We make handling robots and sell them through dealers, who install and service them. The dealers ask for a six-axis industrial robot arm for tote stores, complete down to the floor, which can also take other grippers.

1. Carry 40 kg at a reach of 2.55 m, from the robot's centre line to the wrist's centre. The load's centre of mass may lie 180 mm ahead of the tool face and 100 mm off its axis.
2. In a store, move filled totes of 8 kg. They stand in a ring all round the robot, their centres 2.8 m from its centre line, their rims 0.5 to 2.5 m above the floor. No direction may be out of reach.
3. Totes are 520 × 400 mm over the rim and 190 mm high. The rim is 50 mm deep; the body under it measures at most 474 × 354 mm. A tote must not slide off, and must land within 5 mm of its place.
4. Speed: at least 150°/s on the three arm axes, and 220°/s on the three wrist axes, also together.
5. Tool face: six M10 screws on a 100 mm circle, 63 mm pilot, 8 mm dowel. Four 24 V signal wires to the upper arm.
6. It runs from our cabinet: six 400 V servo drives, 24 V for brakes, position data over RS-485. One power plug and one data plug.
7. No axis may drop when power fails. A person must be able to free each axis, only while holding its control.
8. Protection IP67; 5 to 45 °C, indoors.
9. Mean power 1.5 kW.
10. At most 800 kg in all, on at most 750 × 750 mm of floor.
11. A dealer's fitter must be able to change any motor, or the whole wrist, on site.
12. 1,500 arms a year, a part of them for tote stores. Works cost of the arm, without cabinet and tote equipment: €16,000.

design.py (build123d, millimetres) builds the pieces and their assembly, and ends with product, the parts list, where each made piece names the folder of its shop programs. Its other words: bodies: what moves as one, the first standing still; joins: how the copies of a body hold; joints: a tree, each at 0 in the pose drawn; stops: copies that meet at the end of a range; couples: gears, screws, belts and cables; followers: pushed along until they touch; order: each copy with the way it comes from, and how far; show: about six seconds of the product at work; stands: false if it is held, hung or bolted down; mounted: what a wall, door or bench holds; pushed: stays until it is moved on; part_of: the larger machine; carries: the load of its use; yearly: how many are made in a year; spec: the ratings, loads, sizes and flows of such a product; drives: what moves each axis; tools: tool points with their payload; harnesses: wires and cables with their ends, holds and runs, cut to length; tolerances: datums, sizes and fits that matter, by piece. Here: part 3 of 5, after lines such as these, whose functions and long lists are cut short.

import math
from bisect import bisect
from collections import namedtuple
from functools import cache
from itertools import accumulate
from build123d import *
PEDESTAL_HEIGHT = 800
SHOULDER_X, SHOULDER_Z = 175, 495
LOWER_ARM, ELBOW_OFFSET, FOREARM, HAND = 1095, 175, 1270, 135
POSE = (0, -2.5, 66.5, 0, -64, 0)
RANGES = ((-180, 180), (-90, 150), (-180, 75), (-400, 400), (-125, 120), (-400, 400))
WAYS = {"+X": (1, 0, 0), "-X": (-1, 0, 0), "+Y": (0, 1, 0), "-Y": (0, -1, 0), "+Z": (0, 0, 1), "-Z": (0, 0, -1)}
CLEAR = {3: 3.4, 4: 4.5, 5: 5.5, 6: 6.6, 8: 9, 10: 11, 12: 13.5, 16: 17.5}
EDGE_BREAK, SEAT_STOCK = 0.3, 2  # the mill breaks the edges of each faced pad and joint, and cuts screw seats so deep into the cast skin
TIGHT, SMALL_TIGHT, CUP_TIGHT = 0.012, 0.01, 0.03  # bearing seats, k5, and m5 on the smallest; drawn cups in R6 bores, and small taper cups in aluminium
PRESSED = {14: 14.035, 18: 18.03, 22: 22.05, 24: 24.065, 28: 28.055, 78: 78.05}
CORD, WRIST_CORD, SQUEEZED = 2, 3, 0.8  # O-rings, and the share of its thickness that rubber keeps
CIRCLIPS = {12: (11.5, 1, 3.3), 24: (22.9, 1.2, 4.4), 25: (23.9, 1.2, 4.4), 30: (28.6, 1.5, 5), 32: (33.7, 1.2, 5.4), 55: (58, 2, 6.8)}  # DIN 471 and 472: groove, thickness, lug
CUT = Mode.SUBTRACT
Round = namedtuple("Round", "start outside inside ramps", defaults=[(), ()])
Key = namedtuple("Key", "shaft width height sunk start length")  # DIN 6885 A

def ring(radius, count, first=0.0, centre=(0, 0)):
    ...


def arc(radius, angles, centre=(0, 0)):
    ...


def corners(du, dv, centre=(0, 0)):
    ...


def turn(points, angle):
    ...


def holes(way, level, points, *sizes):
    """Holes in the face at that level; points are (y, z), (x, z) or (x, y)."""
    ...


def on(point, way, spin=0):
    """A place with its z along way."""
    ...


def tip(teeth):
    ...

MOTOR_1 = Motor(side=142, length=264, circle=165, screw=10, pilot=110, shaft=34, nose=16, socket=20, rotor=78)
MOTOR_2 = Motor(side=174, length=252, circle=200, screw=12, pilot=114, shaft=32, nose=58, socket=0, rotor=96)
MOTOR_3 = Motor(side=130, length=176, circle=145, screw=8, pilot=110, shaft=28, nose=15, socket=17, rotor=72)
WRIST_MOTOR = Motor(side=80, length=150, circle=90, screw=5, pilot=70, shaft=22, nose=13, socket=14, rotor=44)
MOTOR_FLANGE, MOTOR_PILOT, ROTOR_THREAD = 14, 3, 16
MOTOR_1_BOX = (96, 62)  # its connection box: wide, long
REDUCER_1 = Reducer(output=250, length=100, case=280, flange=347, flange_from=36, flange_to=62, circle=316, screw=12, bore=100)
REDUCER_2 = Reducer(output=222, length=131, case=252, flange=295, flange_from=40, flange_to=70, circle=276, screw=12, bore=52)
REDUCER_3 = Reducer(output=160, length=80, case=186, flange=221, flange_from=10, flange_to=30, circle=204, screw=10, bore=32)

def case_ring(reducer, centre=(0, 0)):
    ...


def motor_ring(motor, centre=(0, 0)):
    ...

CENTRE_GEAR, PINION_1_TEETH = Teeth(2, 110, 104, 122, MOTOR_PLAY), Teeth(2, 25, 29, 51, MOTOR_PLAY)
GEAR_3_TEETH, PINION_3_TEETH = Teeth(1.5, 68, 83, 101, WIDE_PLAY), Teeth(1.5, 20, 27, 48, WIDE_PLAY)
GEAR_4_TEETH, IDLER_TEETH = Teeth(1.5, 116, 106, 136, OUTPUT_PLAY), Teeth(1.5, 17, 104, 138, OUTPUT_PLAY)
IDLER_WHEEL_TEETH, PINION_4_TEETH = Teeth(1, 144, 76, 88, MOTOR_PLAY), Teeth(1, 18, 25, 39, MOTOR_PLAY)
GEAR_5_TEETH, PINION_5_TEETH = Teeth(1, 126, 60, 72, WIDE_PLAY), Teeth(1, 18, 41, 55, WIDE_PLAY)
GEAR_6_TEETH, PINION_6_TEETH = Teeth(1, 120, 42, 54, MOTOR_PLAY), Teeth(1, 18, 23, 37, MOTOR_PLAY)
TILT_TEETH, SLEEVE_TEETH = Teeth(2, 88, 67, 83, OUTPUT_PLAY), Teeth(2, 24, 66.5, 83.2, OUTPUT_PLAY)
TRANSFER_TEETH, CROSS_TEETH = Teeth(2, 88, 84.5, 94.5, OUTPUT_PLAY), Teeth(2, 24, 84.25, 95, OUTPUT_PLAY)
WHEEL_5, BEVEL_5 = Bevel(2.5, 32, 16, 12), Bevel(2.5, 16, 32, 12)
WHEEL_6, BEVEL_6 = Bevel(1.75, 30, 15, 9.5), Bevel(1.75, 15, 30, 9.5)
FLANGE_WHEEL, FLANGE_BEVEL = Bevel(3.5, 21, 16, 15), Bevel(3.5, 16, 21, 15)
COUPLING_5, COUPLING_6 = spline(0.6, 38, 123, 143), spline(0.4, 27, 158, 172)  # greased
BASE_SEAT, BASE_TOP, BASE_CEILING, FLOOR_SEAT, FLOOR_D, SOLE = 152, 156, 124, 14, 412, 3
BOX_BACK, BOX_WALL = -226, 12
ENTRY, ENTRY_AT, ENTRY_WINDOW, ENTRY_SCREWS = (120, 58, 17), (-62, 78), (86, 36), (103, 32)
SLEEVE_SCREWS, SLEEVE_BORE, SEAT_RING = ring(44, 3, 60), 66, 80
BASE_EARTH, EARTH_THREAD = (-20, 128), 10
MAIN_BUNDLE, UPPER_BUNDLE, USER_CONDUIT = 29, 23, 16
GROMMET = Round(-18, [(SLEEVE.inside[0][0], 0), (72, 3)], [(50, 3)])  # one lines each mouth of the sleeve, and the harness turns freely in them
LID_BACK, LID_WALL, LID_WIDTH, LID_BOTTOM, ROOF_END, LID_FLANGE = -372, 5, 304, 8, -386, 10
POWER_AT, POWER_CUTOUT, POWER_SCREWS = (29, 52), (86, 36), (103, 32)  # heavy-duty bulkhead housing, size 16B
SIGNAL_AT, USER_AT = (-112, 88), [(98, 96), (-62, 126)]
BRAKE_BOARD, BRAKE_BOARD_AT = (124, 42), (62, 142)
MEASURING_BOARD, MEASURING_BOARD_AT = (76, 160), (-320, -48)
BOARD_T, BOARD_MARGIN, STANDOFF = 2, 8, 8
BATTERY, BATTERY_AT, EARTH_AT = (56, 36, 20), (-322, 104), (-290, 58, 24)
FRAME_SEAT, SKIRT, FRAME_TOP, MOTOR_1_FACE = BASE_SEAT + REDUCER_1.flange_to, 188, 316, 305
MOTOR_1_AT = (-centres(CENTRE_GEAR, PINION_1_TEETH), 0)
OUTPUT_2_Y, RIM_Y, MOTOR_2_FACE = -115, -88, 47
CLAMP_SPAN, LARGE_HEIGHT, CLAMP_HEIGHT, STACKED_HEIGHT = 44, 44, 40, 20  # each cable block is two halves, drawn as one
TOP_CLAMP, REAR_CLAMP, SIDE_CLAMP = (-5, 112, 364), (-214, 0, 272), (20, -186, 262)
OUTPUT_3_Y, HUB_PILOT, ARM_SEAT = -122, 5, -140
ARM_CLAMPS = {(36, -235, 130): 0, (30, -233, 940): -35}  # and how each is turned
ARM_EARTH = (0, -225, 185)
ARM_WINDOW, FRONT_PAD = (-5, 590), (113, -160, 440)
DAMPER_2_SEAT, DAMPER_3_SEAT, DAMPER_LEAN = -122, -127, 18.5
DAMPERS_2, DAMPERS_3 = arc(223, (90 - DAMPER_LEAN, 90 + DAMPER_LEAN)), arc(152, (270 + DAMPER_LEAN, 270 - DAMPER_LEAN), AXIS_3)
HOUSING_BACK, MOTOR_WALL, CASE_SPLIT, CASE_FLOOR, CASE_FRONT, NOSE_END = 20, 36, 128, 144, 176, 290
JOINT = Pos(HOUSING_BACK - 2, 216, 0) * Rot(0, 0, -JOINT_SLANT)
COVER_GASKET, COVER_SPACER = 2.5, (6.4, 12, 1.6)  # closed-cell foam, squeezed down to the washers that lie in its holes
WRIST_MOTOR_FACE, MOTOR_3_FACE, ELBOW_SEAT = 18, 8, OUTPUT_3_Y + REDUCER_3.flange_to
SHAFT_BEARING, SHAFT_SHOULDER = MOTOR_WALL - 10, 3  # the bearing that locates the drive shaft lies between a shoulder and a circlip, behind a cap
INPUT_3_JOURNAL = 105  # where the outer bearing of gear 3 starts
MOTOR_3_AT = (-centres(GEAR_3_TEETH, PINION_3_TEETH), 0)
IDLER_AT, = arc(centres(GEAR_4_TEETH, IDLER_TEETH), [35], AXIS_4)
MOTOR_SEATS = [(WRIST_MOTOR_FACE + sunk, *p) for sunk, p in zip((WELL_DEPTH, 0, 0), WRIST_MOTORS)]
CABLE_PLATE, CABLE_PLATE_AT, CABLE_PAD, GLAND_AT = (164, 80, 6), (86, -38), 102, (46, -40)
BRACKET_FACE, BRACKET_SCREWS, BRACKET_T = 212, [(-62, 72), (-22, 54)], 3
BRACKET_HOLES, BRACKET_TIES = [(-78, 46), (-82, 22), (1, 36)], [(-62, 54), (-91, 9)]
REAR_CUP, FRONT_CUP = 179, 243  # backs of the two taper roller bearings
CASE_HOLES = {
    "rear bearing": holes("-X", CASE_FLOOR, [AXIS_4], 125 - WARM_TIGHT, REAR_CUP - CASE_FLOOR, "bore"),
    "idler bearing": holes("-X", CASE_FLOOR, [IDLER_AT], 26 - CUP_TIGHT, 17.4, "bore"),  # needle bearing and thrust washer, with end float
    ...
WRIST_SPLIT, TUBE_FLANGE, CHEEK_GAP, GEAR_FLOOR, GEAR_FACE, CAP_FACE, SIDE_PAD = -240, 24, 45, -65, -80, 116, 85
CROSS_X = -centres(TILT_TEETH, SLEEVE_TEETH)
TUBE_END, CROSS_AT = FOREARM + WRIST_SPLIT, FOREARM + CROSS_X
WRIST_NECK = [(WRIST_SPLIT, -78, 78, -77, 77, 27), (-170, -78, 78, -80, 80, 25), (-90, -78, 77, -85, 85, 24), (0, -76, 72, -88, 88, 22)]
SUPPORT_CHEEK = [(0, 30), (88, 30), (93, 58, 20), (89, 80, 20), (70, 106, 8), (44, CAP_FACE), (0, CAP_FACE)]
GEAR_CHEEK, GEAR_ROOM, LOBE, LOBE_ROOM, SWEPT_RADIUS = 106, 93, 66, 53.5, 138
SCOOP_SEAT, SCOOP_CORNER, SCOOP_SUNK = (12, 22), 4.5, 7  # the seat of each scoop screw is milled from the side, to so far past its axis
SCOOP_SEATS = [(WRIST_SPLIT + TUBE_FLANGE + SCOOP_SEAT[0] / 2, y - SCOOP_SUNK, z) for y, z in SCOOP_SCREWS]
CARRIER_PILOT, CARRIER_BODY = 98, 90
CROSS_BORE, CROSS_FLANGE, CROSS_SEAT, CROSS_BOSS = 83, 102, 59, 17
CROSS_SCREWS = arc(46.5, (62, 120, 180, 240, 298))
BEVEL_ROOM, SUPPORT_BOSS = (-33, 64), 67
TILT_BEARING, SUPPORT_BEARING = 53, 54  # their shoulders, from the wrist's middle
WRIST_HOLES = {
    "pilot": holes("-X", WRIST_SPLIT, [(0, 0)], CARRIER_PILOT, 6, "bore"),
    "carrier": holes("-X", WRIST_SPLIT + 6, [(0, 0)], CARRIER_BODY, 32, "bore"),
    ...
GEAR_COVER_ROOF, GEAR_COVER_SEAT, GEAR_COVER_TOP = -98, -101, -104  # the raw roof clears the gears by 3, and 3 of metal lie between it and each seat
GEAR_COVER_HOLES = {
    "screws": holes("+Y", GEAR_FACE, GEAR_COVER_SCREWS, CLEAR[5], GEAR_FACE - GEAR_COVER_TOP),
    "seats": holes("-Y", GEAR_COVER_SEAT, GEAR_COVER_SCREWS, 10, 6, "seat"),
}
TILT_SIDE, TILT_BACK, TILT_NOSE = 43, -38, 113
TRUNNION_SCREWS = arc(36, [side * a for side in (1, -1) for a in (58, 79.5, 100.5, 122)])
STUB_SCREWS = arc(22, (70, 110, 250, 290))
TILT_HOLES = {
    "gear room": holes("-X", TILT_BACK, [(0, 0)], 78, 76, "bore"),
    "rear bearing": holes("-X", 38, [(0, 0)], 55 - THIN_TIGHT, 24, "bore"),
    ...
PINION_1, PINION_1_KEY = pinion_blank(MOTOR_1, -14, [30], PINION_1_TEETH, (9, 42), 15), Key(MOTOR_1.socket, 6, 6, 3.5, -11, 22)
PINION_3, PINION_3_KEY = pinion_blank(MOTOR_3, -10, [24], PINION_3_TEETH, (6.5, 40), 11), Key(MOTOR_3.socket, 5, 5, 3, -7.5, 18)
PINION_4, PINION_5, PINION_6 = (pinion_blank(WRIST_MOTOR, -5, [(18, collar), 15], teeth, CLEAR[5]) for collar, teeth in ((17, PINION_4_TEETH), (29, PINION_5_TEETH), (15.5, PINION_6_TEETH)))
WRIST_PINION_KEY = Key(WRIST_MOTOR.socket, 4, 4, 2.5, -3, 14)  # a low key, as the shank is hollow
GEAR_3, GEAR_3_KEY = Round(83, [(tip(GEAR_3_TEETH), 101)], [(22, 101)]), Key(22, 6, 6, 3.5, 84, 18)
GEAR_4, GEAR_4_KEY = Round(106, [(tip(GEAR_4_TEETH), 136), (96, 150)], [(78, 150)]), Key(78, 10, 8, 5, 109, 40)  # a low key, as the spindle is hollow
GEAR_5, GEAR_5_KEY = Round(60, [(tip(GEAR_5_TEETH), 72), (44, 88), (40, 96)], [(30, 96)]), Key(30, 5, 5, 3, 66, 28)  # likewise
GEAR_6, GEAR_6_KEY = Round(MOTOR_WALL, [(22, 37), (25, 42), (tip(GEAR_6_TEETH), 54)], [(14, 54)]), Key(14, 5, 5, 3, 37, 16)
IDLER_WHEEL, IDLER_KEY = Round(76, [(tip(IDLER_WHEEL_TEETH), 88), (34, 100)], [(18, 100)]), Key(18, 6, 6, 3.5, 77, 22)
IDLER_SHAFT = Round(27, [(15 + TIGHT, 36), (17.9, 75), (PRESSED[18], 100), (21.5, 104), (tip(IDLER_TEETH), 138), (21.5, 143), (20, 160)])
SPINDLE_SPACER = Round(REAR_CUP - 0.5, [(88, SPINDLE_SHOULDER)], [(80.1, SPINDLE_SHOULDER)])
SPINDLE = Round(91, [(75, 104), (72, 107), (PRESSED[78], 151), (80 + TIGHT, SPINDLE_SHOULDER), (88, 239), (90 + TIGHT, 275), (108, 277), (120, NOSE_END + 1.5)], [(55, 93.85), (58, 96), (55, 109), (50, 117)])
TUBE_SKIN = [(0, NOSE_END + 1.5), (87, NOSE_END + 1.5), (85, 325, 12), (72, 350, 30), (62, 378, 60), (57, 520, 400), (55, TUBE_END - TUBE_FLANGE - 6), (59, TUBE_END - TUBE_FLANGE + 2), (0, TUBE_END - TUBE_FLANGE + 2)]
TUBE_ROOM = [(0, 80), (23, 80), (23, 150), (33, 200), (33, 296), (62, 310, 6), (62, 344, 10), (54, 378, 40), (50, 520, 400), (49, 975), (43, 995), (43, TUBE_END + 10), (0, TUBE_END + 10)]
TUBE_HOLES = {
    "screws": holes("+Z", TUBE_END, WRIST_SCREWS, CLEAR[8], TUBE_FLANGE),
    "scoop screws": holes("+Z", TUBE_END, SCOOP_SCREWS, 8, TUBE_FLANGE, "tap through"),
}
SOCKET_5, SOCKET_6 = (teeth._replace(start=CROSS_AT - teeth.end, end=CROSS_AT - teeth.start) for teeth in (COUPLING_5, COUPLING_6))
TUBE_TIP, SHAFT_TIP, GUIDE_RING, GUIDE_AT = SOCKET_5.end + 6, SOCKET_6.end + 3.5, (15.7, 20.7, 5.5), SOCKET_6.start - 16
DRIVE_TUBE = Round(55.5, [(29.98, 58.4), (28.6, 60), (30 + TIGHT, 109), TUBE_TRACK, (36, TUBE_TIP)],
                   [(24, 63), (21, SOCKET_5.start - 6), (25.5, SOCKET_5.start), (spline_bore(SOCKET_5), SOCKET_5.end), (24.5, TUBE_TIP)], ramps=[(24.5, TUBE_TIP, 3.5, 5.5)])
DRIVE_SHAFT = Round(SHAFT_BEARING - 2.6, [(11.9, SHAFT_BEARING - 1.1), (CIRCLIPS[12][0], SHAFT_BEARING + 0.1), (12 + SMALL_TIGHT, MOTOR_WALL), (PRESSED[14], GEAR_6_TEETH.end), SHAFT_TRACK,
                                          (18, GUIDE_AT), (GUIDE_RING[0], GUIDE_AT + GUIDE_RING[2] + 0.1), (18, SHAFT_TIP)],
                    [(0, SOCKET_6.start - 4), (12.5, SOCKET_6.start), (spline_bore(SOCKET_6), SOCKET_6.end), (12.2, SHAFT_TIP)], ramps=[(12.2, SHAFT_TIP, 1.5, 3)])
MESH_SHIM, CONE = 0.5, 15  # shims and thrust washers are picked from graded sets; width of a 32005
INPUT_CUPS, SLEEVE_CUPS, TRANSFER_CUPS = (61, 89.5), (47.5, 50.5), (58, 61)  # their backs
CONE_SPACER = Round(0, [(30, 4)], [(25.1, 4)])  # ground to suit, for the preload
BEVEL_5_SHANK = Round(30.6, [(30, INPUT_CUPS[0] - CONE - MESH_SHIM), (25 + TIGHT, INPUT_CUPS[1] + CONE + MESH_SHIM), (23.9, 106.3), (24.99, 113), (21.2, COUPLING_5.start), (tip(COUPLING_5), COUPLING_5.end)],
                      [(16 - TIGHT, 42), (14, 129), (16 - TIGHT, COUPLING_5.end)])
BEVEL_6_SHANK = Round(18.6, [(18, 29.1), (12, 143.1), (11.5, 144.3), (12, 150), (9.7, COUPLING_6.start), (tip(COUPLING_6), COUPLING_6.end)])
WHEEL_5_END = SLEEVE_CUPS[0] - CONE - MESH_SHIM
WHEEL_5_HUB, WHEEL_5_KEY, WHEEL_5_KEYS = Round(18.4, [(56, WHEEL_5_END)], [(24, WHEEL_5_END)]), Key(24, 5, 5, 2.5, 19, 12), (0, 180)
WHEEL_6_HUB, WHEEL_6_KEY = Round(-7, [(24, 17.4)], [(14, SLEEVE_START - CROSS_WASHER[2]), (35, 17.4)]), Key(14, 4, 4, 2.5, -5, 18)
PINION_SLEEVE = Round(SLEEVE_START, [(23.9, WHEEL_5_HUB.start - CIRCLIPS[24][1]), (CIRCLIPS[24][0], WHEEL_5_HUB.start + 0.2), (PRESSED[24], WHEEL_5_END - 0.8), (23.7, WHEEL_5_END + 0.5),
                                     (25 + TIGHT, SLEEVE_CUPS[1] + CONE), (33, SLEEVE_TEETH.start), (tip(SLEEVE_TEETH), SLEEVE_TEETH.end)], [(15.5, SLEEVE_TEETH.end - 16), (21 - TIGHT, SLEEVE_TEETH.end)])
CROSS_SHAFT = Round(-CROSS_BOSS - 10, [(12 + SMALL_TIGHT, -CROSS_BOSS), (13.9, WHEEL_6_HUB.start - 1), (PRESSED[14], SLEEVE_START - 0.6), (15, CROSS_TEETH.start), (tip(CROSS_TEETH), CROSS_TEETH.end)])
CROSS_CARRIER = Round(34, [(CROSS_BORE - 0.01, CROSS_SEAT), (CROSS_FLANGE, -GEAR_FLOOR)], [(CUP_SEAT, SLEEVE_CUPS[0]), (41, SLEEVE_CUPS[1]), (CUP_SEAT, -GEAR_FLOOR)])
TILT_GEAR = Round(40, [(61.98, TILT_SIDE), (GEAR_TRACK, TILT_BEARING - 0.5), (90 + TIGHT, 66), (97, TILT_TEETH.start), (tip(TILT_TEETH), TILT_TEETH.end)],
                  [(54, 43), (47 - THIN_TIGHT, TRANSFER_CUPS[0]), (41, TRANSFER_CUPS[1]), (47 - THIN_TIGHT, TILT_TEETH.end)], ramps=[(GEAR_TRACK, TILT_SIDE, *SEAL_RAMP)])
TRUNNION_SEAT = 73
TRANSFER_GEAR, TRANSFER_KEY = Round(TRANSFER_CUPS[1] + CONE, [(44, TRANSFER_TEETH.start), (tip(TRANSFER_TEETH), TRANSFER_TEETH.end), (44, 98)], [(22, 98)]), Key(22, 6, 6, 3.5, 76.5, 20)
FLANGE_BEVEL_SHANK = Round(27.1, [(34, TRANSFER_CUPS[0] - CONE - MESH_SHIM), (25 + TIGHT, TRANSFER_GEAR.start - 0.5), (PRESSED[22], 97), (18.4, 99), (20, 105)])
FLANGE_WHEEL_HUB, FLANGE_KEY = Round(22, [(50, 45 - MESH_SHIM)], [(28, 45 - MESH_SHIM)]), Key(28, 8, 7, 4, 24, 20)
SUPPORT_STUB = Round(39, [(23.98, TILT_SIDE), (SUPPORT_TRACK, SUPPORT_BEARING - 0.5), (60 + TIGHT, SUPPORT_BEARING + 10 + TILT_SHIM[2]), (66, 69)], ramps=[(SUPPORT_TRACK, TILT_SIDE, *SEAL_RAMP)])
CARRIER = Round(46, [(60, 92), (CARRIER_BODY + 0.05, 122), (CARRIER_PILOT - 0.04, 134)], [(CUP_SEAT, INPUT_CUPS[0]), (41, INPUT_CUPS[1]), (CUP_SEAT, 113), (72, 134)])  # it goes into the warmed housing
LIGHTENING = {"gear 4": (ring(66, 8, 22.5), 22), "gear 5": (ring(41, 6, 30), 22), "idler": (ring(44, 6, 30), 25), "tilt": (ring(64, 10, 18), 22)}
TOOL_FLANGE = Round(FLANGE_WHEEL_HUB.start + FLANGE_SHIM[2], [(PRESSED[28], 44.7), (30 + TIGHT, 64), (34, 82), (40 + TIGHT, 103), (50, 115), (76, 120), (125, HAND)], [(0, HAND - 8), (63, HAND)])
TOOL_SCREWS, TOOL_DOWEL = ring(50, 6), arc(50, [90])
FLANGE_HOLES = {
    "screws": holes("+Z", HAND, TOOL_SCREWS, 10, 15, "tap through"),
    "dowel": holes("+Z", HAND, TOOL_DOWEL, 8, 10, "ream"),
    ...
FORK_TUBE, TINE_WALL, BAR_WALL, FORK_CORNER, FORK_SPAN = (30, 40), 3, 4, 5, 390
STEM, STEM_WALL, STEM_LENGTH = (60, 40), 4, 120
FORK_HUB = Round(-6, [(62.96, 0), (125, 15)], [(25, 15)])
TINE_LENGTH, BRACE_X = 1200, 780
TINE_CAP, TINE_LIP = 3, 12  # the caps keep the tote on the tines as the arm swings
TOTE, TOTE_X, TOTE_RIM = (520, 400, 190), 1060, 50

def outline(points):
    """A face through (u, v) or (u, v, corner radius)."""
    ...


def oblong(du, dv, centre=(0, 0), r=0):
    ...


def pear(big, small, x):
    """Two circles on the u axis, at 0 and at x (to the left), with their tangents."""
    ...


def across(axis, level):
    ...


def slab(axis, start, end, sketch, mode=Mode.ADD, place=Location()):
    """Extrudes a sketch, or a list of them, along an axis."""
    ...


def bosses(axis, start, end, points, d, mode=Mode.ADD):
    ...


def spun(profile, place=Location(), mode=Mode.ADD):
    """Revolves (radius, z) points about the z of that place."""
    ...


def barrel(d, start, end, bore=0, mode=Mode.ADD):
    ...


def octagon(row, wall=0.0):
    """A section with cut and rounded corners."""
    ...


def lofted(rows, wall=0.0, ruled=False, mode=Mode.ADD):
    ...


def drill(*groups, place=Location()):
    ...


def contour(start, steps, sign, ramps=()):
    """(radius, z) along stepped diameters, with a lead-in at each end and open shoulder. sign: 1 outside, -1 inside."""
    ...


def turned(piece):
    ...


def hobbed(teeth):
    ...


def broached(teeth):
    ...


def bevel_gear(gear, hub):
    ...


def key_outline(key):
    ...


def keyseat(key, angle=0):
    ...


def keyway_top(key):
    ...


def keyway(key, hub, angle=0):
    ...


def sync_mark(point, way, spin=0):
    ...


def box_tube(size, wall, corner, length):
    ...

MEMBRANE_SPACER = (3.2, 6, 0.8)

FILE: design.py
# ================================================================ forearm and wrist
@cache
def tube_casting():
    with BuildPart() as tube:
        spun(TUBE_SKIN)
        slab("Z", TUBE_END - TUBE_FLANGE, TUBE_END, octagon(WRIST_NECK[0]))
        sync_mark((0, 86.5, NOSE_END + 11), "+Y", 90)
    return tube.part


TUBE_MOUTH = Round(TUBE_END - 6.1, [(0, TUBE_END)], [(CARRIER_PILOT, TUBE_END - SQUEEZED * WRIST_CORD), (CARRIER_PILOT + 8, TUBE_END)])  # pilot, and seat of the O-ring


def make_forearm_tube():
    with BuildPart() as tube:
        add(tube_casting())
        turned(SPINDLE._replace(inside=()))
        spun(TUBE_ROOM, mode=CUT)
        for end in (SPINDLE, TUBE_MOUTH):
            bore = contour(end.start, end.inside, -1)
            bore = bore[:-2] + [(bore[-2][0], bore[-1][1])] if end is SPINDLE else [(bore[1][0], bore[0][1])] + bore[2:]
            spun([(0, bore[0][1]), *bore, (0, bore[-1][1])], mode=CUT)
        keyseat(GEAR_4_KEY)
        drill(*TUBE_HOLES.values())
    return tube.part


@cache
def wrist_casting():
    hand = [(0, 0), (45, 0), (45, 46), (41.7, 52), (41.7, 117), (65, 117), (65, 152), (0, 152)]  # nose, flange and tool plate, with room
    with BuildPart() as wrist:
        lofted(WRIST_NECK)
        spun(SUPPORT_CHEEK, on((0, 0, 0), "+Y"))
        spun([(0, 30), (92, 30), (GEAR_CHEEK - 0.5, 56, 10), (GEAR_CHEEK - 0.5, 70), (0, 70)], on((0, 0, 0), "-Y"))
        slab("Y", GEAR_FACE, -60, pear(GEAR_CHEEK, LOBE, CROSS_X))
        slab("Y", 60, SIDE_PAD, oblong(32, 104, (-142, -3), 15))
        slab("Y", 60, SIDE_PAD - 3, oblong(70, 48, (-100, 0), 5))
        bosses("Z", 70, 91, [(-100, -52)], 24)
        # the gap between the cheeks, and the room that the hand sweeps
        bosses("Y", -CHEEK_GAP, CHEEK_GAP, [(0, 0)], 122, CUT)
        slab("Y", -CHEEK_GAP, CHEEK_GAP, [(0, 0), *arc(220, (-RANGES[4][1], -60, 0, 60, -RANGES[4][0]))], CUT)
        for end in RANGES[4]:
            spun([(min(r, CHEEK_GAP - 0.5) if z < 50 else r, z) for r, z in hand], Rot(0, end, 0) * on((0, 0, 0), "+X", math.copysign(90, end)), CUT)
        slab("X", WRIST_SPLIT + TUBE_FLANGE + SEAT_STOCK, -164, [(55, 18, 7), (100, 18), (100, 100), (44, 100), (44, 42, 7)], CUT)  # scoop for two screws
        slab("Y", CAP_FACE - 7, CAP_FACE, oblong(20, 11, (0, -53), 5), CUT)  # dimple under the cap
        spun([(0, -5), (6, -5, 2), (9, 6), (0, 6)], Pos(-168, 65.5, -67.5) * Rot(-135, 0, 0), CUT)  # and on the neck's lower edge
        for angle in (-30, 20):  # flats on the cheek's front
            slab("X", 90.5, 100, oblong(30, 24, (68, 0), 4), CUT, Rot(0, angle, 0))
        sync_mark((91, CHEEK_GAP + 5, 0), "+X")
        # oil spaces
        slab("Y", GEAR_FACE, GEAR_FLOOR, pear(GEAR_ROOM, LOBE_ROOM, CROSS_X), CUT)
        slab("Y", BEVEL_ROOM[0], 33, oblong(130, 88, (CROSS_X - 21, 0), 43.9), CUT)
        slab("Y", 20, BEVEL_ROOM[1], [(CROSS_X + u, v, 43 if u > 0 else 12) for u, v in corners(87, 87)], CUT)
        bosses("X", WRIST_SPLIT, -160, [(0, 0)], 86, CUT)
        bosses("Y", GEAR_FLOOR, -CROSS_SEAT, [(CROSS_X, 0)], CROSS_BORE, CUT)
        bosses("Y", CROSS_BOSS, BEVEL_ROOM[1] + 1, [(CROSS_X, 0)], 44)
        spun([(0, CROSS_BOSS), (13, CROSS_BOSS), (11.5, BEVEL_ROOM[1], 5), (0, BEVEL_ROOM[1])], on((CROSS_X, 0, 0), "+Y"), CUT)  # the boss of the cross shaft's bearing is cored
        spun([(0, SUPPORT_BOSS), (47, SUPPORT_BOSS, 2), (47, 53, 4), (82, 53, 4), (80, 78, 8), (64, 99.5, 4), (52, 104), (0, 104)], on((0, 0, 0), "+Y"), CUT)  # cored through both bores
    return wrist.part


def make_wrist_housing():
    with BuildPart() as wrist:
        add(wrist_casting())
        drill(*WRIST_HOLES.values())
        for x, y, z in SCOOP_SEATS:
            slab("Y", y, SIDE_PAD, oblong(*SCOOP_SEAT, (x, z), SCOOP_CORNER), CUT)
    return wrist.part


@cache
def gear_cover_casting():
    with BuildPart() as room:
        slab("Y", GEAR_COVER_ROOF, GEAR_FACE, pear(GEAR_ROOM, LOBE_ROOM, CROSS_X))
        fillet(room.edges().group_by(Axis.Y)[0], 4)
    with BuildPart() as cover:
        slab("Y", GEAR_COVER_TOP, GEAR_FACE, pear(GEAR_CHEEK, LOBE, CROSS_X))
        fillet(cover.edges().group_by(Axis.Y)[0], 5)
        bosses("X", -200, 200, [(0, 0)], 2 * SWEPT_RADIUS, Mode.INTERSECT)
        spun([(0, 98), (91, 98), (76, 116, 5), (68, 116, 2), (66, 113), (0, 113)], on((0, 0, 0), "-Y"))
        add(room.part, mode=CUT)
        spun([(0, 90), (84, 90), (72, 107, 4), (0, 107)], on((0, 0, 0), "-Y"), CUT)
    return cover.part


def make_wrist_cover():
    with BuildPart() as cover:
        add(gear_cover_casting())
        drill(*GEAR_COVER_HOLES.values())
    return cover.part


@cache
def tilt_casting():
    with BuildPart() as tilt:
        spun([(0, TILT_BACK), (42.5, TILT_BACK), (42.5, 42, 10), (40, 52, 10), (40, TILT_NOSE), (0, TILT_NOSE)], on((0, 0, 0), "+X", 90))
        slab("Y", -TILT_SIDE, TILT_SIDE, [(TILT_BACK, -48, 34), (46, -48, 46), (46, 48, 46), (TILT_BACK, 48, 34)])
        bosses("X", TILT_BACK, 74, [(0, 0)], 49, CUT)
        bosses("X", 72, TILT_NOSE, [(0, 0)], 61, CUT)
        sync_mark((97, 40, 0), "+Y")
    return tilt.part


def make_tilt_housing():
    with BuildPart() as tilt:
        add(tilt_casting())
        drill(*TILT_HOLES.values())
    return tilt.part


# ================================================================ gears and shafts
def pinion(blank, teeth, key):
    with BuildPart() as part:
        turned(blank)
        keyseat(key)
        hobbed(teeth)
    return part.part


def make_pinion_1():
    return pinion(PINION_1, PINION_1_TEETH, PINION_1_KEY)


def make_pinion_3():
    return pinion(PINION_3, PINION_3_TEETH, PINION_3_KEY)


def make_pinion_4():
    return pinion(PINION_4, PINION_4_TEETH, WRIST_PINION_KEY)


def make_pinion_5():
    return pinion(PINION_5, PINION_5_TEETH, WRIST_PINION_KEY)


def make_pinion_6():
    return pinion(PINION_6, PINION_6_TEETH, WRIST_PINION_KEY)


def lightening(name, teeth):
    return holes("+Z", teeth.end, *LIGHTENING[name], teeth.end - teeth.start)


def wheel(blank, teeth, key, light=None):
    with BuildPart() as part:
        turned(blank)
        keyway(key, blank)
        if light:
            drill(lightening(light, teeth))
        hobbed(teeth)
    return part.part


def make_gear_3():
    return wheel(GEAR_3, GEAR_3_TEETH, GEAR_3_KEY)


def make_gear_4():
    return wheel(GEAR_4, GEAR_4_TEETH, GEAR_4_KEY, "gear 4")


def make_gear_5():
    return wheel(GEAR_5, GEAR_5_TEETH, GEAR_5_KEY, "gear 5")


def make_gear_6():
    return wheel(GEAR_6, GEAR_6_TEETH, GEAR_6_KEY, "gear 5")


def make_idler_wheel():
    return wheel(IDLER_WHEEL, IDLER_WHEEL_TEETH, IDLER_KEY, "idler")


TRANSFER_HOLES = {
    "lightening": lightening("tilt", TRANSFER_TEETH),
    "way to the screws": holes("+Z", TRANSFER_TEETH.end, TRUNNION_SCREWS, 11, TRANSFER_TEETH.end - TRANSFER_TEETH.start),
}


def make_transfer_gear():
    with BuildPart() as gear:
        turned(TRANSFER_GEAR)
        keyway(TRANSFER_KEY, TRANSFER_GEAR)
        drill(*TRANSFER_HOLES.values())
        hobbed(TRANSFER_TEETH)
    return gear.part


def make_idler_shaft():
    with BuildPart() as shaft:
        turned(IDLER_SHAFT)
        keyseat(IDLER_KEY)
        hobbed(IDLER_TEETH)
    return shaft.part


def make_drive_tube():
    with BuildPart() as tube:
        turned(DRIVE_TUBE)
        keyseat(GEAR_5_KEY)
        broached(SOCKET_5)
    return tube.part


def make_drive_shaft():
    with BuildPart() as shaft:
        turned(DRIVE_SHAFT)
        keyseat(GEAR_6_KEY)
        broached(SOCKET_6)
    return shaft.part


def make_bevel_pinion_5():
    with BuildPart() as gear:
        bevel_gear(BEVEL_5, BEVEL_5_SHANK)
        hobbed(COUPLING_5)
    return gear.part

def make_bevel_pinion_6():
    with BuildPart() as gear:
        bevel_gear(BEVEL_6, BEVEL_6_SHANK)
        hobbed(COUPLING_6)
    return gear.part


def make_bevel_wheel_5():
    with BuildPart() as gear:
        bevel_gear(WHEEL_5, WHEEL_5_HUB)
        for angle in WHEEL_5_KEYS:
            keyway(WHEEL_5_KEY, WHEEL_5_HUB, angle)
    return gear.part


def make_bevel_wheel_6():
    with BuildPart() as gear:
        bevel_gear(WHEEL_6, WHEEL_6_HUB)
        keyway(WHEEL_6_KEY, WHEEL_6_HUB)
    return gear.part


def make_flange_pinion():
    with BuildPart() as gear:
        bevel_gear(FLANGE_BEVEL, FLANGE_BEVEL_SHANK)
        keyseat(TRANSFER_KEY)
    return gear.part


def make_flange_wheel():
    with BuildPart() as gear:
        bevel_gear(FLANGE_WHEEL, FLANGE_WHEEL_HUB)
        keyway(FLANGE_KEY, FLANGE_WHEEL_HUB)
    return gear.part


def make_pinion_sleeve():
    with BuildPart() as sleeve:
        turned(PINION_SLEEVE)
        for angle in WHEEL_5_KEYS:
            keyseat(WHEEL_5_KEY, angle)
        hobbed(SLEEVE_TEETH)
    return sleeve.part


def make_cross_shaft():
    with BuildPart() as shaft:
        turned(CROSS_SHAFT)
        keyseat(WHEEL_6_KEY)
        hobbed(CROSS_TEETH)
    return shaft.part


CROSS_CARRIER_HOLES = holes("+Z", -GEAR_FLOOR, CROSS_SCREWS, CLEAR[5], -GEAR_FLOOR - CROSS_SEAT)


def make_cross_carrier():
    with BuildPart() as carrier:
        turned(CROSS_CARRIER)
        drill(CROSS_CARRIER_HOLES)
    return carrier.part


def make_cone_spacer():
    with BuildPart() as spacer:
        turned(CONE_SPACER)
    return spacer.part


def make_spindle_spacer():
    with BuildPart() as spacer:
        turned(SPINDLE_SPACER)
    return spacer.part


TILT_GEAR_HOLES = {
    "seats": holes("+Z", TRUNNION_SEAT, TRUNNION_SCREWS, 11, TILT_TEETH.end - TRUNNION_SEAT, "seat"),
    "screws": holes("+Z", TRUNNION_SEAT, TRUNNION_SCREWS, CLEAR[6], TRUNNION_SEAT - TILT_SIDE),
    "lightening": lightening("tilt", TILT_TEETH),
}


def make_tilt_gear():
    with BuildPart() as gear:
        turned(TILT_GEAR)
        drill(*TILT_GEAR_HOLES.values())
        hobbed(TILT_TEETH)
    return gear.part


STUB_HOLES = holes("+Z", 69, STUB_SCREWS, CLEAR[6], 69 - TILT_SIDE)


def make_support_stub():
    with BuildPart() as stub:
        turned(SUPPORT_STUB)
        drill(STUB_HOLES)
    return stub.part


def make_input_carrier():
    with BuildPart() as carrier:
        turned(CARRIER)
    return carrier.part


def make_tool_flange():
    with BuildPart() as flange:
        turned(TOOL_FLANGE)
        keyseat(FLANGE_KEY)
        drill(*FLANGE_HOLES.values())
    return flange.part


# ================================================================ fork
HUB_HOLES = {"screws": holes("-Z", 0, TOOL_SCREWS, CLEAR[10], 15), "dowel": holes("-Z", 0, TOOL_DOWEL, 8.1, 15, "ream through")}


def make_fork_hub():
    with BuildPart() as hub:
        turned(FORK_HUB)
        drill(*HUB_HOLES.values())
    return hub.part


def make_fork_stem():
    return box_tube(STEM, STEM_WALL, 2 * STEM_WALL, STEM_LENGTH)


def make_fork_bar():
    return box_tube(FORK_TUBE, BAR_WALL, FORK_CORNER, FORK_SPAN - FORK_TUBE[0])


def make_fork_tine():
    return box_tube(FORK_TUBE, TINE_WALL, FORK_CORNER, TINE_LENGTH)


def make_tine_cap():
    with BuildPart() as cap:
        slab("Z", 0, TINE_CAP, oblong(FORK_TUBE[0], FORK_TUBE[1] + TINE_LIP, (0, TINE_LIP / 2), FORK_CORNER))
    return cap.part


# ================================================================ bought parts
@cache
def screw(d, length):
    head, key = {3: (5.5, 2.5), 4: (7, 3), 5: (8.5, 4), 6: (10, 5), 8: (13, 6), 10: (16, 8), 12: (18, 10), 16: (24, 14)}[d]  # ISO 4762
    with BuildPart() as part:
        spun([(0, -length), (0.44 * d, -length), (d / 2, 0.06 * d - length), (d / 2, 0), (head / 2, 0), (head / 2, 0.9 * d), (head / 2 - 0.1 * d, d), (0, d)])
        slab("Z", 0.45 * d, d, ring(key / math.sqrt(3), 6), CUT)
    return part.part


@cache
def washer(bore, d, thick):
    with BuildPart() as part:
        barrel(d, 0, thick, bore)
    return part.part


@cache
def dowel(d, length):
    with BuildPart() as part:
        turned(Round(0, [(d, length)]))
    return part.part


def parallel_key(key):
    with BuildPart() as part:
        slab("X", key.shaft / 2 - key.sunk, key.shaft / 2 - key.sunk + key.height, key_outline(key))
    return part.part


@cache
def guide_ring():
    bore, d, wide = GUIDE_RING
    with BuildPart() as band:
        barrel(d, 0, wide, bore)
        slab("Z", 0, wide, oblong(d, 1, (d / 2, 0)), CUT)
    return band.part


def circlip(size):
    groove, thick, lug = CIRCLIPS[size]
    side = 1 if groove < size else -1
    eyes = arc(groove / 2 + side * (lug / 2 + 0.1), (162, 198))
    with BuildPart() as part:
        bore, d = sorted((groove, groove + side * 1.2 * lug))
        barrel(d, 0, thick, bore)
        slab("Z", 0, thick, [(0, 0), *arc(d, (162, 198))], CUT)
        bosses("Z", 0, thick, eyes, lug)
        bosses("Z", 0, thick, eyes, 2, CUT)
    return part.part


@cache
def ball_ring(bore, d, width, inner):  # balls and cage are one with the inner ring
    """Outer ring, or inner ring with the track of its balls."""
    pitch, ball = (bore + d) / 4, min(0.3 * width, (d - bore) / 7)
    with BuildPart() as part:
        barrel(2 * pitch - 1.2 * ball, 0, width, bore) if inner else barrel(d, 0, width, 2 * pitch + 1.2 * ball)
        with Locations((0, 0, width / 2)):
            Torus(pitch, ball - 0.02 * inner, mode=Mode.ADD if inner else CUT)
    return part.part


@cache
def taper_ring(bore, d, width, inner):
    """Cup with its back on z = 0, or cone with the track of its rollers."""
    small, cup = d / 2 - 0.19 * (d - bore), 0.76 * width
    large = small + cup * math.tan(math.radians(14))
    with BuildPart() as part:
        if inner:
            track = lambda z: small - 0.02 + (large - small) * z / cup
            spun([(bore / 2, 0.5), (bore / 2 + 3, 0.5), (track(2), 2), (track(cup), cup), (bore / 2 + 0.2 * (d - bore), width), (bore / 2, width)])
        else:
            spun([(small, 0), (d / 2, 0), (d / 2, cup), (large, cup)])
    return part.part


@cache
def lip_seal(shaft, d, width):
    wall = min(2, (d - shaft) / 6)
    with BuildPart() as part:
        spun([(shaft / 2 + 0.8, 0), (d / 2, 0), (d / 2, width), (d / 2 - wall, width), (d / 2 - wall, 2), (shaft / 2 + 1.5 * wall, 2), (shaft / 2 + 1.25 * wall, width - 1), (shaft / 2, width - 1), (shaft / 2, width - 3)])
    return part.part


@cache
def sealing_ring(shaft, d):
    with BuildPart() as part:
        spun([(shaft / 2 + 0.4, 0), (d / 2, 0), (d / 2, 3), (shaft / 2 + 0.8, 3), (shaft / 2, 2.4), (shaft / 2, 1.4)])
    return part.part


def o_ring(place, d, cord=CORD):
    """It lies in a groove that goes from that place along its z."""
    return place * Pos(0, 0, SQUEEZED * cord / 2) * Torus((d + cord) / 2, cord / 2)


def face_groove(d, start):
    barrel(d + 2.7 * CORD, start, start + SQUEEZED * CORD, d, CUT)


@cache
def grommet():
    with BuildPart() as part:
        turned(GROMMET)
    return part.part


def end_cap(d, deep=8):
    with BuildPart() as part:
        spun([(0, 0), (d / 2 - 3, 0), (d / 2 - 2.5, -0.8), (d / 2 - 1, -0.8), (d / 2, -1.5), (d / 2, -deep), (d / 2 - 2, -deep), (d / 2 - 2, -2.5), (0, -2.5)])
    return part.part


@cache
def oil_plug():  # DIN 908, M20 x 1.5
    with BuildPart() as part:
        turned(Round(-14, [(20, 0), (26, 4)]))
        slab("Z", -3, 4, ring(10 / math.sqrt(3), 6), CUT)
    return part.part


def drain_plug():  # DIN 906, M20 x 1.5, drawn without its taper
    with BuildPart() as part:
        turned(Round(-10, [(20, 0)]))
        slab("Z", -5, 0, ring(10 / math.sqrt(3), 6), CUT)
    return part.part


LOCK_NUT, PINION_NUT = (75, 98, 14, 8), (20, 32, 6, 4)  # KMK 15 and KM 4: thread, diameter, width, slots


def lock_nut(bore, d, width, slot):
    with BuildPart() as part:
        spun([(bore / 2, 0), (d / 2, 0), (d / 2, 0.8 * width), ((d - slot) / 2, width), (bore / 2, width)])
        for angle in (45, 135, 225, 315):
            slab("Z", 0, width, turn(oblong(slot, slot, (d / 2, 0)), angle), CUT)
    return part.part


def motor_section(motor):
    half = motor.side / 2
    flat = math.sqrt(2) * (motor.circle / 2 - motor.screw - 1) - half
    return [p for a in (0, 90, 180, 270) for p in turn([(half, flat, 3), (flat, half, 3)], a)]


def motor_end(motor):
    return oblong(MOTOR_1_BOX[0], motor.side, r=12) if motor is MOTOR_1 else motor_section(motor)


def motor_zones(motor):
    """From and to, behind the flange: magnets, brake, rear bearing, resolver."""
    z = lambda share: -round(share * motor.length)
    return (z(0.56), -26), (z(0.75), z(0.61)), (z(0.77) - 10, z(0.77)), (z(0.94), z(0.87))


def motor_sockets(motor):
    """Places of the mouths of the power and the resolver socket."""
    if motor is WRIST_MOTOR:
        return [on((side * 16, 0, -motor.length - 9), "-Y") for side in (1, -1)]
    if motor is MOTOR_3:
        return [on((-motor.side / 2 - 9, 10, 36 - motor.length + side * 16), "-Y", 90) for side in (1, -1)]
    return [on((motor_end(motor)[0][0] + 12, side * 17, 32 - motor.length), "+X", 90) for side in (1, -1)]


@cache
def motor_stator(motor):
    magnets, brake, bearing, resolver = motor_zones(motor)
    rear = MOTOR_1_BOX[1] * (motor is MOTOR_1) - motor.length
    with BuildPart() as part:
        slab("Z", -MOTOR_FLANGE, 0, oblong(motor.side, motor.side, r=motor.side / 12))
        slab("Z", rear, -MOTOR_FLANGE, motor_section(motor))
        barrel(motor.pilot - 0.02, 0, MOTOR_PILOT)
        face_groove(motor.pilot - 0.02, -SQUEEZED * CORD)
        bosses("Z", -MOTOR_FLANGE, 0, motor_ring(motor), CLEAR[motor.screw], CUT)
        bosses("Z", -motor.length, -MOTOR_FLANGE, motor_ring(motor), 3 * motor.screw + 2, CUT)
        if motor is MOTOR_1:
            slab("Z", -motor.length, rear, motor_end(motor))
        ribs = [turn(oblong(4, 3, (motor.side / 2, side * motor.side * share)), a) for a in (0, 180) for side in (1, -1) for share in (0.1, 0.14, 0.18)]
        for rib in ribs * (motor.side > 135):
            slab("Z", brake[1], -MOTOR_FLANGE - 6, rib, CUT)
        slab("Z", brake[1] - 2, brake[1], Face(Wire.make_circle(motor.side), [outline(motor_section(motor)).outer_wire().offset_2d(-1)]), CUT)
        if motor.side > 135:
            side = motor_end(motor)[0][0]
            bosses("X", side - 2, side + 4, [(0, 32 - motor.length)], 62)
        for y in (38, -38) * (motor is MOTOR_2):  # sunk screws of the end housing
            spun([(0, -3), (3, -3), (4, -7), (7, -7), (9, 1), (0, 1)], on((-motor.side / 2, y, 24 - motor.length), "-X"), CUT)
        for mouth, size, d in zip(motor_sockets(motor), ((14.2, 10), (13.3, 7.3)), (27, 21)):
            if motor.side > 135:  # M23 and M17 sockets
                spun([(0, -12), (d / 2, -12), (d / 2, 0, 1), (0, 0)], mouth)
            else:  # Mini-Fit and Micro-Fit headers
                slab("Z", -12.5, 0, oblong(size[0] + 3, 19), place=mouth)
                slab("Z", -9.2, 0, oblong(*size), CUT, mouth)
        room = [(motor.shaft + 24, bearing[0]), (motor.shaft + 20, brake[0]), (0.8 * motor.side, brake[1] + 2), (motor.rotor + 1.2, -16), (motor.shaft + 20, -6), (motor.shaft + 1, MOTOR_PILOT)]
        starts = [resolver[0]] + [end for _, end in room]
        spun([(0, resolver[0]), *[(d / 2, z) for (d, end), start in zip(room, starts) for z in (start, end)], (0, MOTOR_PILOT)], mode=CUT)
    return part.part


@cache
def motor_rotor(motor, screw=0, shank=0, key=None):
    magnets, brake, _, resolver = motor_zones(motor)
    with BuildPart() as part:
        barrel(motor.shaft, resolver[0] + 1, motor.nose)
        barrel(motor.rotor, *magnets)
        barrel(0.6 * motor.side, brake[1] - 7, brake[1] - 4)  # brake disc
        if screw:
            floor = shank - 1
            drill(holes("+Z", motor.nose, [(0, 0)], motor.socket, motor.nose - floor, "bore"))
            slab("Z", floor, motor.nose, oblong(keyway_top(key), key.width, (keyway_top(key) / 2, 0)), CUT)
            barrel(screw, floor - ROTOR_THREAD, floor, mode=CUT)
        else:
            slab("X", 10, motor.shaft / 2 + 3, key_outline(MOTOR_2_KEY))
    return part.part


@cache
def motor_brake(motor):
    start, end = motor_zones(motor)[1]
    with BuildPart() as part:
        barrel(0.8 * motor.side, start, end, motor.shaft + 2)
        barrel(0.6 * motor.side + 2, end - 7.2, end - 3.8, mode=CUT)
    return part.part


@cache
def motor_resolver(motor):
    with BuildPart() as part:
        barrel(motor.shaft + 24, *motor_zones(motor)[3], motor.shaft + 0.6)
    return part.part


def motor_bearings(motor, place):
    return [place * Pos(0, 0, z) * washer(motor.shaft + 0.04, motor.shaft + 20, 10) for z in (-16, motor_zones(motor)[2][0])]


def motor_cover(motor):
    with BuildPart() as part:
        slab("Z", -motor.length - 3, -motor.length, motor_end(motor))
        if motor is not MOTOR_1:
            bosses("Z", -motor.length - 3, -motor.length, motor_ring(motor), 3 * motor.screw + 2, CUT)
        for x, y, r in motor_end(motor):
            inward = 1 - (7 + r / 2) / math.hypot(x, y)
            spun([(0, 0), (4.5, 0), (3.5, 3, 2), (0, 3)], on((inward * x, inward * y, -motor.length - 3), "-Z"))
    return part.part


MOTOR_2_KEY = Key(MOTOR_2.shaft, 10, 8, 5, 14, 40)
INPUT_FROM, OUTPUT_THREAD = 36, 29
SHAFT_CAP = (32, 5)  # closes the centre of reducer 3, and the drive shaft's bearing


def bearing_levels(reducer):
    return 10, reducer.length - 27


def reducer_case(reducer):
    with BuildPart() as part:
        turned(Round(7, [(reducer.case - 0.03, reducer.flange_from), (reducer.flange, reducer.flange_to), (reducer.case - 0.03, reducer.length - 7)], [(reducer.output + 1, reducer.length - 7)]))
        for z in bearing_levels(reducer):
            barrel(reducer.output + 14, z, z + 16, mode=CUT)
        bosses("Z", reducer.flange_from, reducer.flange_to, case_ring(reducer), CLEAR[reducer.screw], CUT)
        face_groove(reducer.case - 0.03, reducer.flange_to - SQUEEZED * CORD)
    return part.part


def reducer_output(reducer, bolts, thread, hollow=0, capped=0):
    with BuildPart() as part:
        turned(Round(0, [(reducer.output - 0.03, reducer.length)], [(hollow, INPUT_FROM - 0.1), (reducer.bore, reducer.length)]))
        barrel(reducer.bore + 8, INPUT_FROM - 0.1, INPUT_FROM + 8.1, mode=CUT)
        for z in bearing_levels(reducer):
            barrel(reducer.output + 2, z - 0.03, z + 16.03, reducer.output - 16, CUT)
        bosses("Z", 0, OUTPUT_THREAD, bolts, thread, CUT)
        if hollow:
            face_groove(SEAT_RING, 0)
        if capped:
            barrel(capped, 0, INPUT_FROM, mode=CUT)
    return part.part


def main_bearings(reducer, place):
    return [place * Pos(0, 0, z) * washer(reducer.output - 15.94, reducer.output + 14, 16) for z in bearing_levels(reducer)]


def input_stub(reducer, end):
    return [(reducer.bore + 7.9, INPUT_FROM + 8), (reducer.bore - 0.08, end)]


def centre_gear():
    with BuildPart() as part:
        turned(Round(INPUT_FROM, [*input_stub(REDUCER_1, CENTRE_GEAR.start), (tip(CENTRE_GEAR), CENTRE_GEAR.end)], [(72, CENTRE_GEAR.end)]))
        hobbed(CENTRE_GEAR)
    return part.part


def input_gear_2():
    blank = Round(INPUT_FROM, input_stub(REDUCER_2, 150), [(0, 102), (MOTOR_2.shaft, 150)])
    with BuildPart() as part:
        turned(blank)
        keyway(MOTOR_2_KEY, blank._replace(start=107))
    return part.part


def input_gear_3():
    with BuildPart() as part:
        turned(Round(INPUT_FROM, [*input_stub(REDUCER_3, 56), (25, GEAR_3.start), (PRESSED[22], INPUT_3_JOURNAL), (20 + TIGHT, INPUT_3_JOURNAL + 12)]))
        keyseat(GEAR_3_KEY)
    return part.part


@cache
def damper(size):
    wide, deep, high = size
    with BuildPart() as part:
        slab("Z", 0, high, oblong(wide, deep, r=8))
        chamfer(part.edges().group_by(Axis.Z)[-1], 5)
        barrel(CLEAR[6], 0, high, mode=CUT)
        barrel(12, 10, high, mode=CUT)
    return part.part


@cache
def cable_clamp(bore, height=CLAMP_HEIGHT):
    with BuildPart() as part:
        slab("Z", 0, height, oblong(CLAMP_SPAN + 14, 28, r=7))
        bosses("Y", -15, 15, [(0, height / 2)], bore, CUT)
        bosses("Z", 0, height, ring(CLAMP_SPAN / 2, 2), CLEAR[6], CUT)
    return part.part


def cable_entry():  # its inserts, which seal round each wire and cable, are drawn as one bore
    with BuildPart() as part:
        slab("Z", 0, ENTRY[2], oblong(*ENTRY[:2], r=4))
        bosses("Z", 0, ENTRY[2], corners(*ENTRY_SCREWS), CLEAR[5], CUT)
        barrel(MAIN_BUNDLE, 0, ENTRY[2], mode=CUT)
    return part.part


def tool_socket():
    with BuildPart() as part:
        turned(Round(-18, [(12, 14)]))
        slab("Z", 0, 4, ring(17 / math.sqrt(3), 6))
    return part.part


def socket_nut():
    with BuildPart() as part:
        slab("Z", 0, 3, ring(17 / math.sqrt(3), 6))
        barrel(12, 0, 3, mode=CUT)
    return part.part


def cable_gland():
    with BuildPart() as part:
        turned(Round(-8, [(36, 25), (33, 28)]))
        for start, end in ((0, 5), (11, 23)):
            slab("Z", start, end, ring(40 / math.sqrt(3), 6))
        barrel(UPPER_BUNDLE, -8, 28, mode=CUT)
    return part.part


def power_socket():
    with BuildPart() as part:
        slab("Z", 0, 4, oblong(113, 43, r=4))
        slab("Z", 4, 22, oblong(92, 40, r=5))
        slab("Z", -14, 30, oblong(78, 34, r=4))
        bosses("Z", 0, 4, corners(*POWER_SCREWS), CLEAR[4], CUT)
    return part.part


def power_plug():
    with BuildPart() as part:
        slab("Z", 22, 74, oblong(93.5, 43, r=6))
        fillet(part.edges().group_by(Axis.Z)[-1], 5)
        slab("Z", 74, 82, ring(21, 6))
        barrel(33, 82, 98)
        slab("Z", 22, 30, oblong(78, 34, r=4), CUT)
    return part.part


@cache
def round_socket(d, length):
    with BuildPart() as part:
        turned(Round(-9, [(20, 0), (28, 4), (d, length)]))
    return part.part


def signal_plug():
    with BuildPart() as part:
        turned(Round(6, [(28, 26), (25, 52), (18, 64)], [(23, 18), (0, 64)]))
    return part.part


@cache
def standoff():
    with BuildPart() as part:
        slab("Z", 0, STANDOFF, ring(5.5 / math.sqrt(3), 6))
        barrel(3, 0, STANDOFF, mode=CUT)
    return part.part


def battery_pack():
    with BuildPart() as part:
        slab("Z", 0, BATTERY[2], oblong(*BATTERY[:2], r=4))
        slab("Z", 0, 3, oblong(78, 14, r=4))
        bosses("Z", 0, 3, ring(34, 2), CLEAR[4], CUT)
    return part.part


def tote():
    long, wide, high = TOTE
    body = FORK_SPAN - FORK_TUBE[0] - 6
    with BuildPart() as part:
        loft([across("Z", z) * outline(oblong(long - wide + body - less, body - less, r=25)) for z, less in ((TOTE_RIM - high, 36), (0, 0))])
        slab("Z", 0, TOTE_RIM, oblong(long, wide, r=25))
        band = outline(oblong(long - wide + body, body, r=25)).outer_wire()
        slab("Z", 5, TOTE_RIM - 8, Face(outline(oblong(long + 2, wide + 2)).outer_wire(), [band]), CUT)
        for x in range(-200, 201, 80):
            slab("Z", 0, TOTE_RIM, oblong(4, wide, (x, 0)))
        for y in (-130, -65, 65, 130):
            slab("Z", 0, TOTE_RIM, oblong(long, 4, (0, y)))
        loft([across("Z", z) * outline(oblong(long - wide + body - less, body - less, r=22)) for z, less in ((TOTE_RIM - high + 3, 41), (0, 6), (TOTE_RIM, 6))], ruled=True, mode=CUT)
        slab("X", -long, long, oblong(100, 26, (0, 24), 10), CUT)
    return part.part


# ================================================================ places
BASE = Pos(0, 0, PEDESTAL_HEIGHT) * Rot(0, 0, 90)
FRAME = BASE * Rot(0, 0, POSE[0])
ARM = FRAME * Pos(SHOULDER_X, 0, SHOULDER_Z) * Rot(0, POSE[1], 0)
ELBOW = ARM * Pos(0, 0, LOWER_ARM) * Rot(0, POSE[2], 0)
TUBE = ELBOW * Pos(0, 0, ELBOW_OFFSET) * Rot(POSE[3], 0, 0)
WRIST = TUBE * Pos(FOREARM, 0, 0)
TILT = WRIST * Rot(0, POSE[4], 0)
TOOL = TILT * Pos(HAND, 0, 0) * Rot(POSE[5], 0, 0)


def point(place, *p):
    return tuple((place * Pos(*p or (0, 0, 0))).position)


def way(place, name="+Z"):
    return tuple((place * Pos(WAYS.get(name, name))).position - place.position)


def contact(a, b):
    """The angle, about gear a's own z, at which it meets gear b; bevel gears share their origin."""
    to = (a.inverse() * b * Pos(0, 0, 1)).position
    return math.degrees(math.atan2(to.Y, to.X))


def sense(a, b):
    return round(Vector(way(a * Rot(0, 0, contact(a, b)), "+Y")).dot(Vector(way(b * Rot(0, 0, contact(b, a)), "+Y"))))


def meshed(a, teeth_a, b, teeth_b):
    """Place b, turned so that its teeth stand in the gaps of the gear at a."""
    return b * Rot(0, 0, contact(b, a) + (180 - sense(a, b) * contact(a, b) * teeth_a.count) % 360 / teeth_b.count)


REDUCER_1_AT, REDUCER_2_AT, REDUCER_3_AT = FRAME * Pos(0, 0, BASE_SEAT), FRAME * on((SHOULDER_X, OUTPUT_2_Y, SHOULDER_Z), "+Y"), ELBOW * on((0, OUTPUT_3_Y, 0), "+Y")
STATOR_1, STATOR_2 = FRAME * on((*MOTOR_1_AT, MOTOR_1_FACE), "-Z", -90), FRAME * on((SHOULDER_X, MOTOR_2_FACE, SHOULDER_Z), "-Y", 180)
STATOR_3 = ELBOW * on((MOTOR_3_AT[0], MOTOR_3_FACE, 0), "-Y")
STATOR_4, STATOR_5, STATOR_6 = WRIST_STATORS = [ELBOW * on(p, "+X") for p in MOTOR_SEATS]
SHAFT_4, TRUNNION, STUB, SHAFT_6 = TUBE * on((0, 0, 0), "+X"), TILT * on((0, 0, 0), "-Y"), TILT * on((0, 0, 0), "+Y"), TOOL * on((-HAND, 0, 0), "+X")
CROSS_SIDEWAYS, CROSS_REARWARD = WRIST * on((CROSS_X, 0, 0), "-Y"), WRIST * on((CROSS_X, 0, 0), "-X")
IDLER = meshed(SHAFT_4, GEAR_4_TEETH, ELBOW * on((0, *IDLER_AT), "+X"), IDLER_TEETH)
SLEEVE_5 = meshed(TRUNNION, TILT_TEETH, CROSS_SIDEWAYS, SLEEVE_TEETH)
INPUT_5 = meshed(SLEEVE_5, WHEEL_5, CROSS_REARWARD, BEVEL_5)
TRANSFER = meshed(SHAFT_6, FLANGE_WHEEL, TRUNNION, FLANGE_BEVEL)
CROSS = meshed(TRANSFER, TRANSFER_TEETH, CROSS_SIDEWAYS, CROSS_TEETH)
INPUT_6 = meshed(CROSS, WHEEL_6, CROSS_REARWARD, BEVEL_6)
DRIVE_5, DRIVE_6 = (place * Pos(0, 0, CROSS_AT) * Rot(180, 0, 0) for place in (INPUT_5, INPUT_6))
ROTOR_1, ROTOR_2 = meshed(REDUCER_1_AT, CENTRE_GEAR, STATOR_1, PINION_1_TEETH), STATOR_2 * Rot(0, 0, 180)
ROTOR_3, ROTOR_4 = meshed(REDUCER_3_AT, GEAR_3_TEETH, STATOR_3, PINION_3_TEETH), meshed(IDLER, IDLER_WHEEL_TEETH, STATOR_4, PINION_4_TEETH)
ROTOR_5, ROTOR_6 = meshed(DRIVE_5, GEAR_5_TEETH, STATOR_5, PINION_5_TEETH), meshed(DRIVE_6, GEAR_6_TEETH, STATOR_6, PINION_6_TEETH)
WRIST_ROTORS = [ROTOR_4, ROTOR_5, ROTOR_6]

BRAKE_BOARD_PLACE = BASE * on((LID_BACK + LID_WALL + STANDOFF + BOARD_T, *BRAKE_BOARD_AT), "-X")
MEASURING_BOARD_PLACE = BASE * Pos(*MEASURING_BOARD_AT, LID_BOTTOM + LID_WALL + STANDOFF)
POWER_PLACE, SIGNAL_PLACE, USER_PLACE, SPARE_PLACE = (BASE * on((LID_BACK, *p), "-X") for p in (POWER_AT, SIGNAL_AT, *USER_AT))
BATTERY_PLACE = BASE * Pos(*BATTERY_AT, LID_BOTTOM + LID_WALL)
PLATE_PLACE = ELBOW * on((CABLE_PAD, 0, 0), "+X")
GLAND_PLACE = PLATE_PLACE * Pos(*GLAND_AT, CABLE_PLATE[2])
ENTRY_PLACE, MAIN_CLAMP = BASE * on((BOX_BACK, *ENTRY_AT), "-X"), FRAME * Pos(TOP_CLAMP)
UPPER_CLAMPS = [FRAME * on(REAR_CLAMP, "-X", 90), FRAME * on(SIDE_CLAMP, "-Y", -65), *[ARM * on(p, "-Y", angle) for p, angle in ARM_CLAMPS.items()]]
STACKED_CLAMPS = [place * Pos(0, 0, CLAMP_HEIGHT) for place in UPPER_CLAMPS[1:]]
TOOL_SOCKET_PLACE = ELBOW * on((BRACKET_FACE + BRACKET_T, *BRACKET_HOLES[1]), "+X")
DAMPER_PLACES = [[ARM * on((x, seat, z), "+Y", side * DAMPER_LEAN * (1 if x > 0 else -1)) for x, z in spots] for spots, seat, side in ((DAMPERS_2, DAMPER_2_SEAT, 1), (DAMPERS_3, DAMPER_3_SEAT, -1))]
PAD_PLACE = ARM * on(FRONT_PAD, "+X")
COVER_PLACE = ELBOW * JOINT * Pos(-COVER_SPACER[2], 0, 0)
EARTHS, EARTH_WASHER = [BASE * Pos(EARTH_AT), BASE * on((BOX_BACK, *BASE_EARTH), "-X"), ARM * on(ARM_EARTH, "-Y")], (4.3, 8, 1.5)
GUARD_LIFT, SCREW_SEAL = MEMBRANE_SPACER[2], (3.6, 7.5, 1)
IDLER_BORE = ELBOW * on((CASE_FLOOR + CASE_HOLES["idler bearing"].depth, *IDLER_AT), "-X")
WHEEL_FRONT = FLANGE_WHEEL_HUB.start
# behind pinion 5, under its circlip for the preload, behind wheel 5, behind the flange pinion
SHIMS_25 = [(INPUT_5, BEVEL_5_SHANK.outside[0][1]), (INPUT_5, INPUT_CUPS[1] + CONE), (SLEEVE_5, WHEEL_5_END), (TRANSFER, FLANGE_BEVEL_SHANK.outside[0][1])]


def back_to_back(place, cups, *seats):
    return [(place * on((0, 0, z), side), *seats) for z, side in zip(cups, ("-Z", "+Z"))]


# size, grams, and for each: place, the outer ring's seat and body, the inner ring's seat and body
BEARINGS = {
    "6002": ((15, 32, 9), 30, [(IDLER * Pos(0, 0, IDLER_SHAFT.start), "Arm housing-1", "arm housing", "Idler shaft-1", "idler")]),
    "6201": ((12, 32, 10), 37, [(CROSS * Pos(0, 0, CROSS_SHAFT.start), "Wrist housing-1", "forearm", "Cross shaft-1", "cross shaft"),
                                (DRIVE_6 * Pos(0, 0, SHAFT_BEARING), "Arm housing-1", "arm housing", "Drive shaft-1", "drive shaft")]),
    "6004": ((20, 42, 12), 68, [(REDUCER_3_AT * Pos(0, 0, INPUT_3_JOURNAL), "Arm housing-1", "arm housing", "Reducer 3 input gear-1", "gear 3")]),
    "32005": ((25, 47, CONE), 115, [*back_to_back(INPUT_5, INPUT_CUPS, "Input carrier-1", "forearm", "Bevel pinion 5-1", "drive tube"),
                                    *back_to_back(SLEEVE_5, SLEEVE_CUPS, "Cross carrier-1", "forearm", "Pinion sleeve-1", "pinion sleeve"),
                                    *back_to_back(TRANSFER, TRANSFER_CUPS, "Tilt gear-1", "hand", "Flange pinion-1", "transfer gear")]),
    "6006": ((30, 55, 13), 116, [(DRIVE_5 * Pos(0, 0, 96), "Forearm tube-1", "forearm", "Drive tube-1", "drive tube")]),
    "71818": ((90, 115, 13), 280, [(TRUNNION * Pos(0, 0, TILT_BEARING), "Wrist housing-1", "forearm", "Tilt gear-1", "hand")]),
    "71812": ((60, 78, 10), 100, [(STUB * Pos(0, 0, SUPPORT_BEARING), "Wrist housing-1", "forearm", "Support stub-1", "hand")]),
    "32016": ((80, 125, 29), 1270, [(SHAFT_4 * on((0, 0, REAR_CUP), "-Z"), "Gear case-1", "arm housing", "Forearm tube-1", "forearm")]),
    "32018": ((90, 140, 32), 1750, [(SHAFT_4 * Pos(0, 0, FRONT_CUP), "Gear case-1", "arm housing", "Forearm tube-1", "forearm")]),
    "32006": ((30, 55, 17), 170, [(SHAFT_6 * on((0, 0, 62), "-Z"), "Tilt housing-1", "hand", "Tool flange-1", "flange")]),
    "32008": ((40, 68, 19), 270, [(SHAFT_6 * Pos(0, 0, 84), "Tilt housing-1", "hand", "Tool flange-1", "flange")]),
}


def rings(number, inner):
    size, _, uses = BEARINGS[number]
    return [use[0] * (taper_ring if number[0] == "3" else ball_ring)(*size, inner) for use in uses]
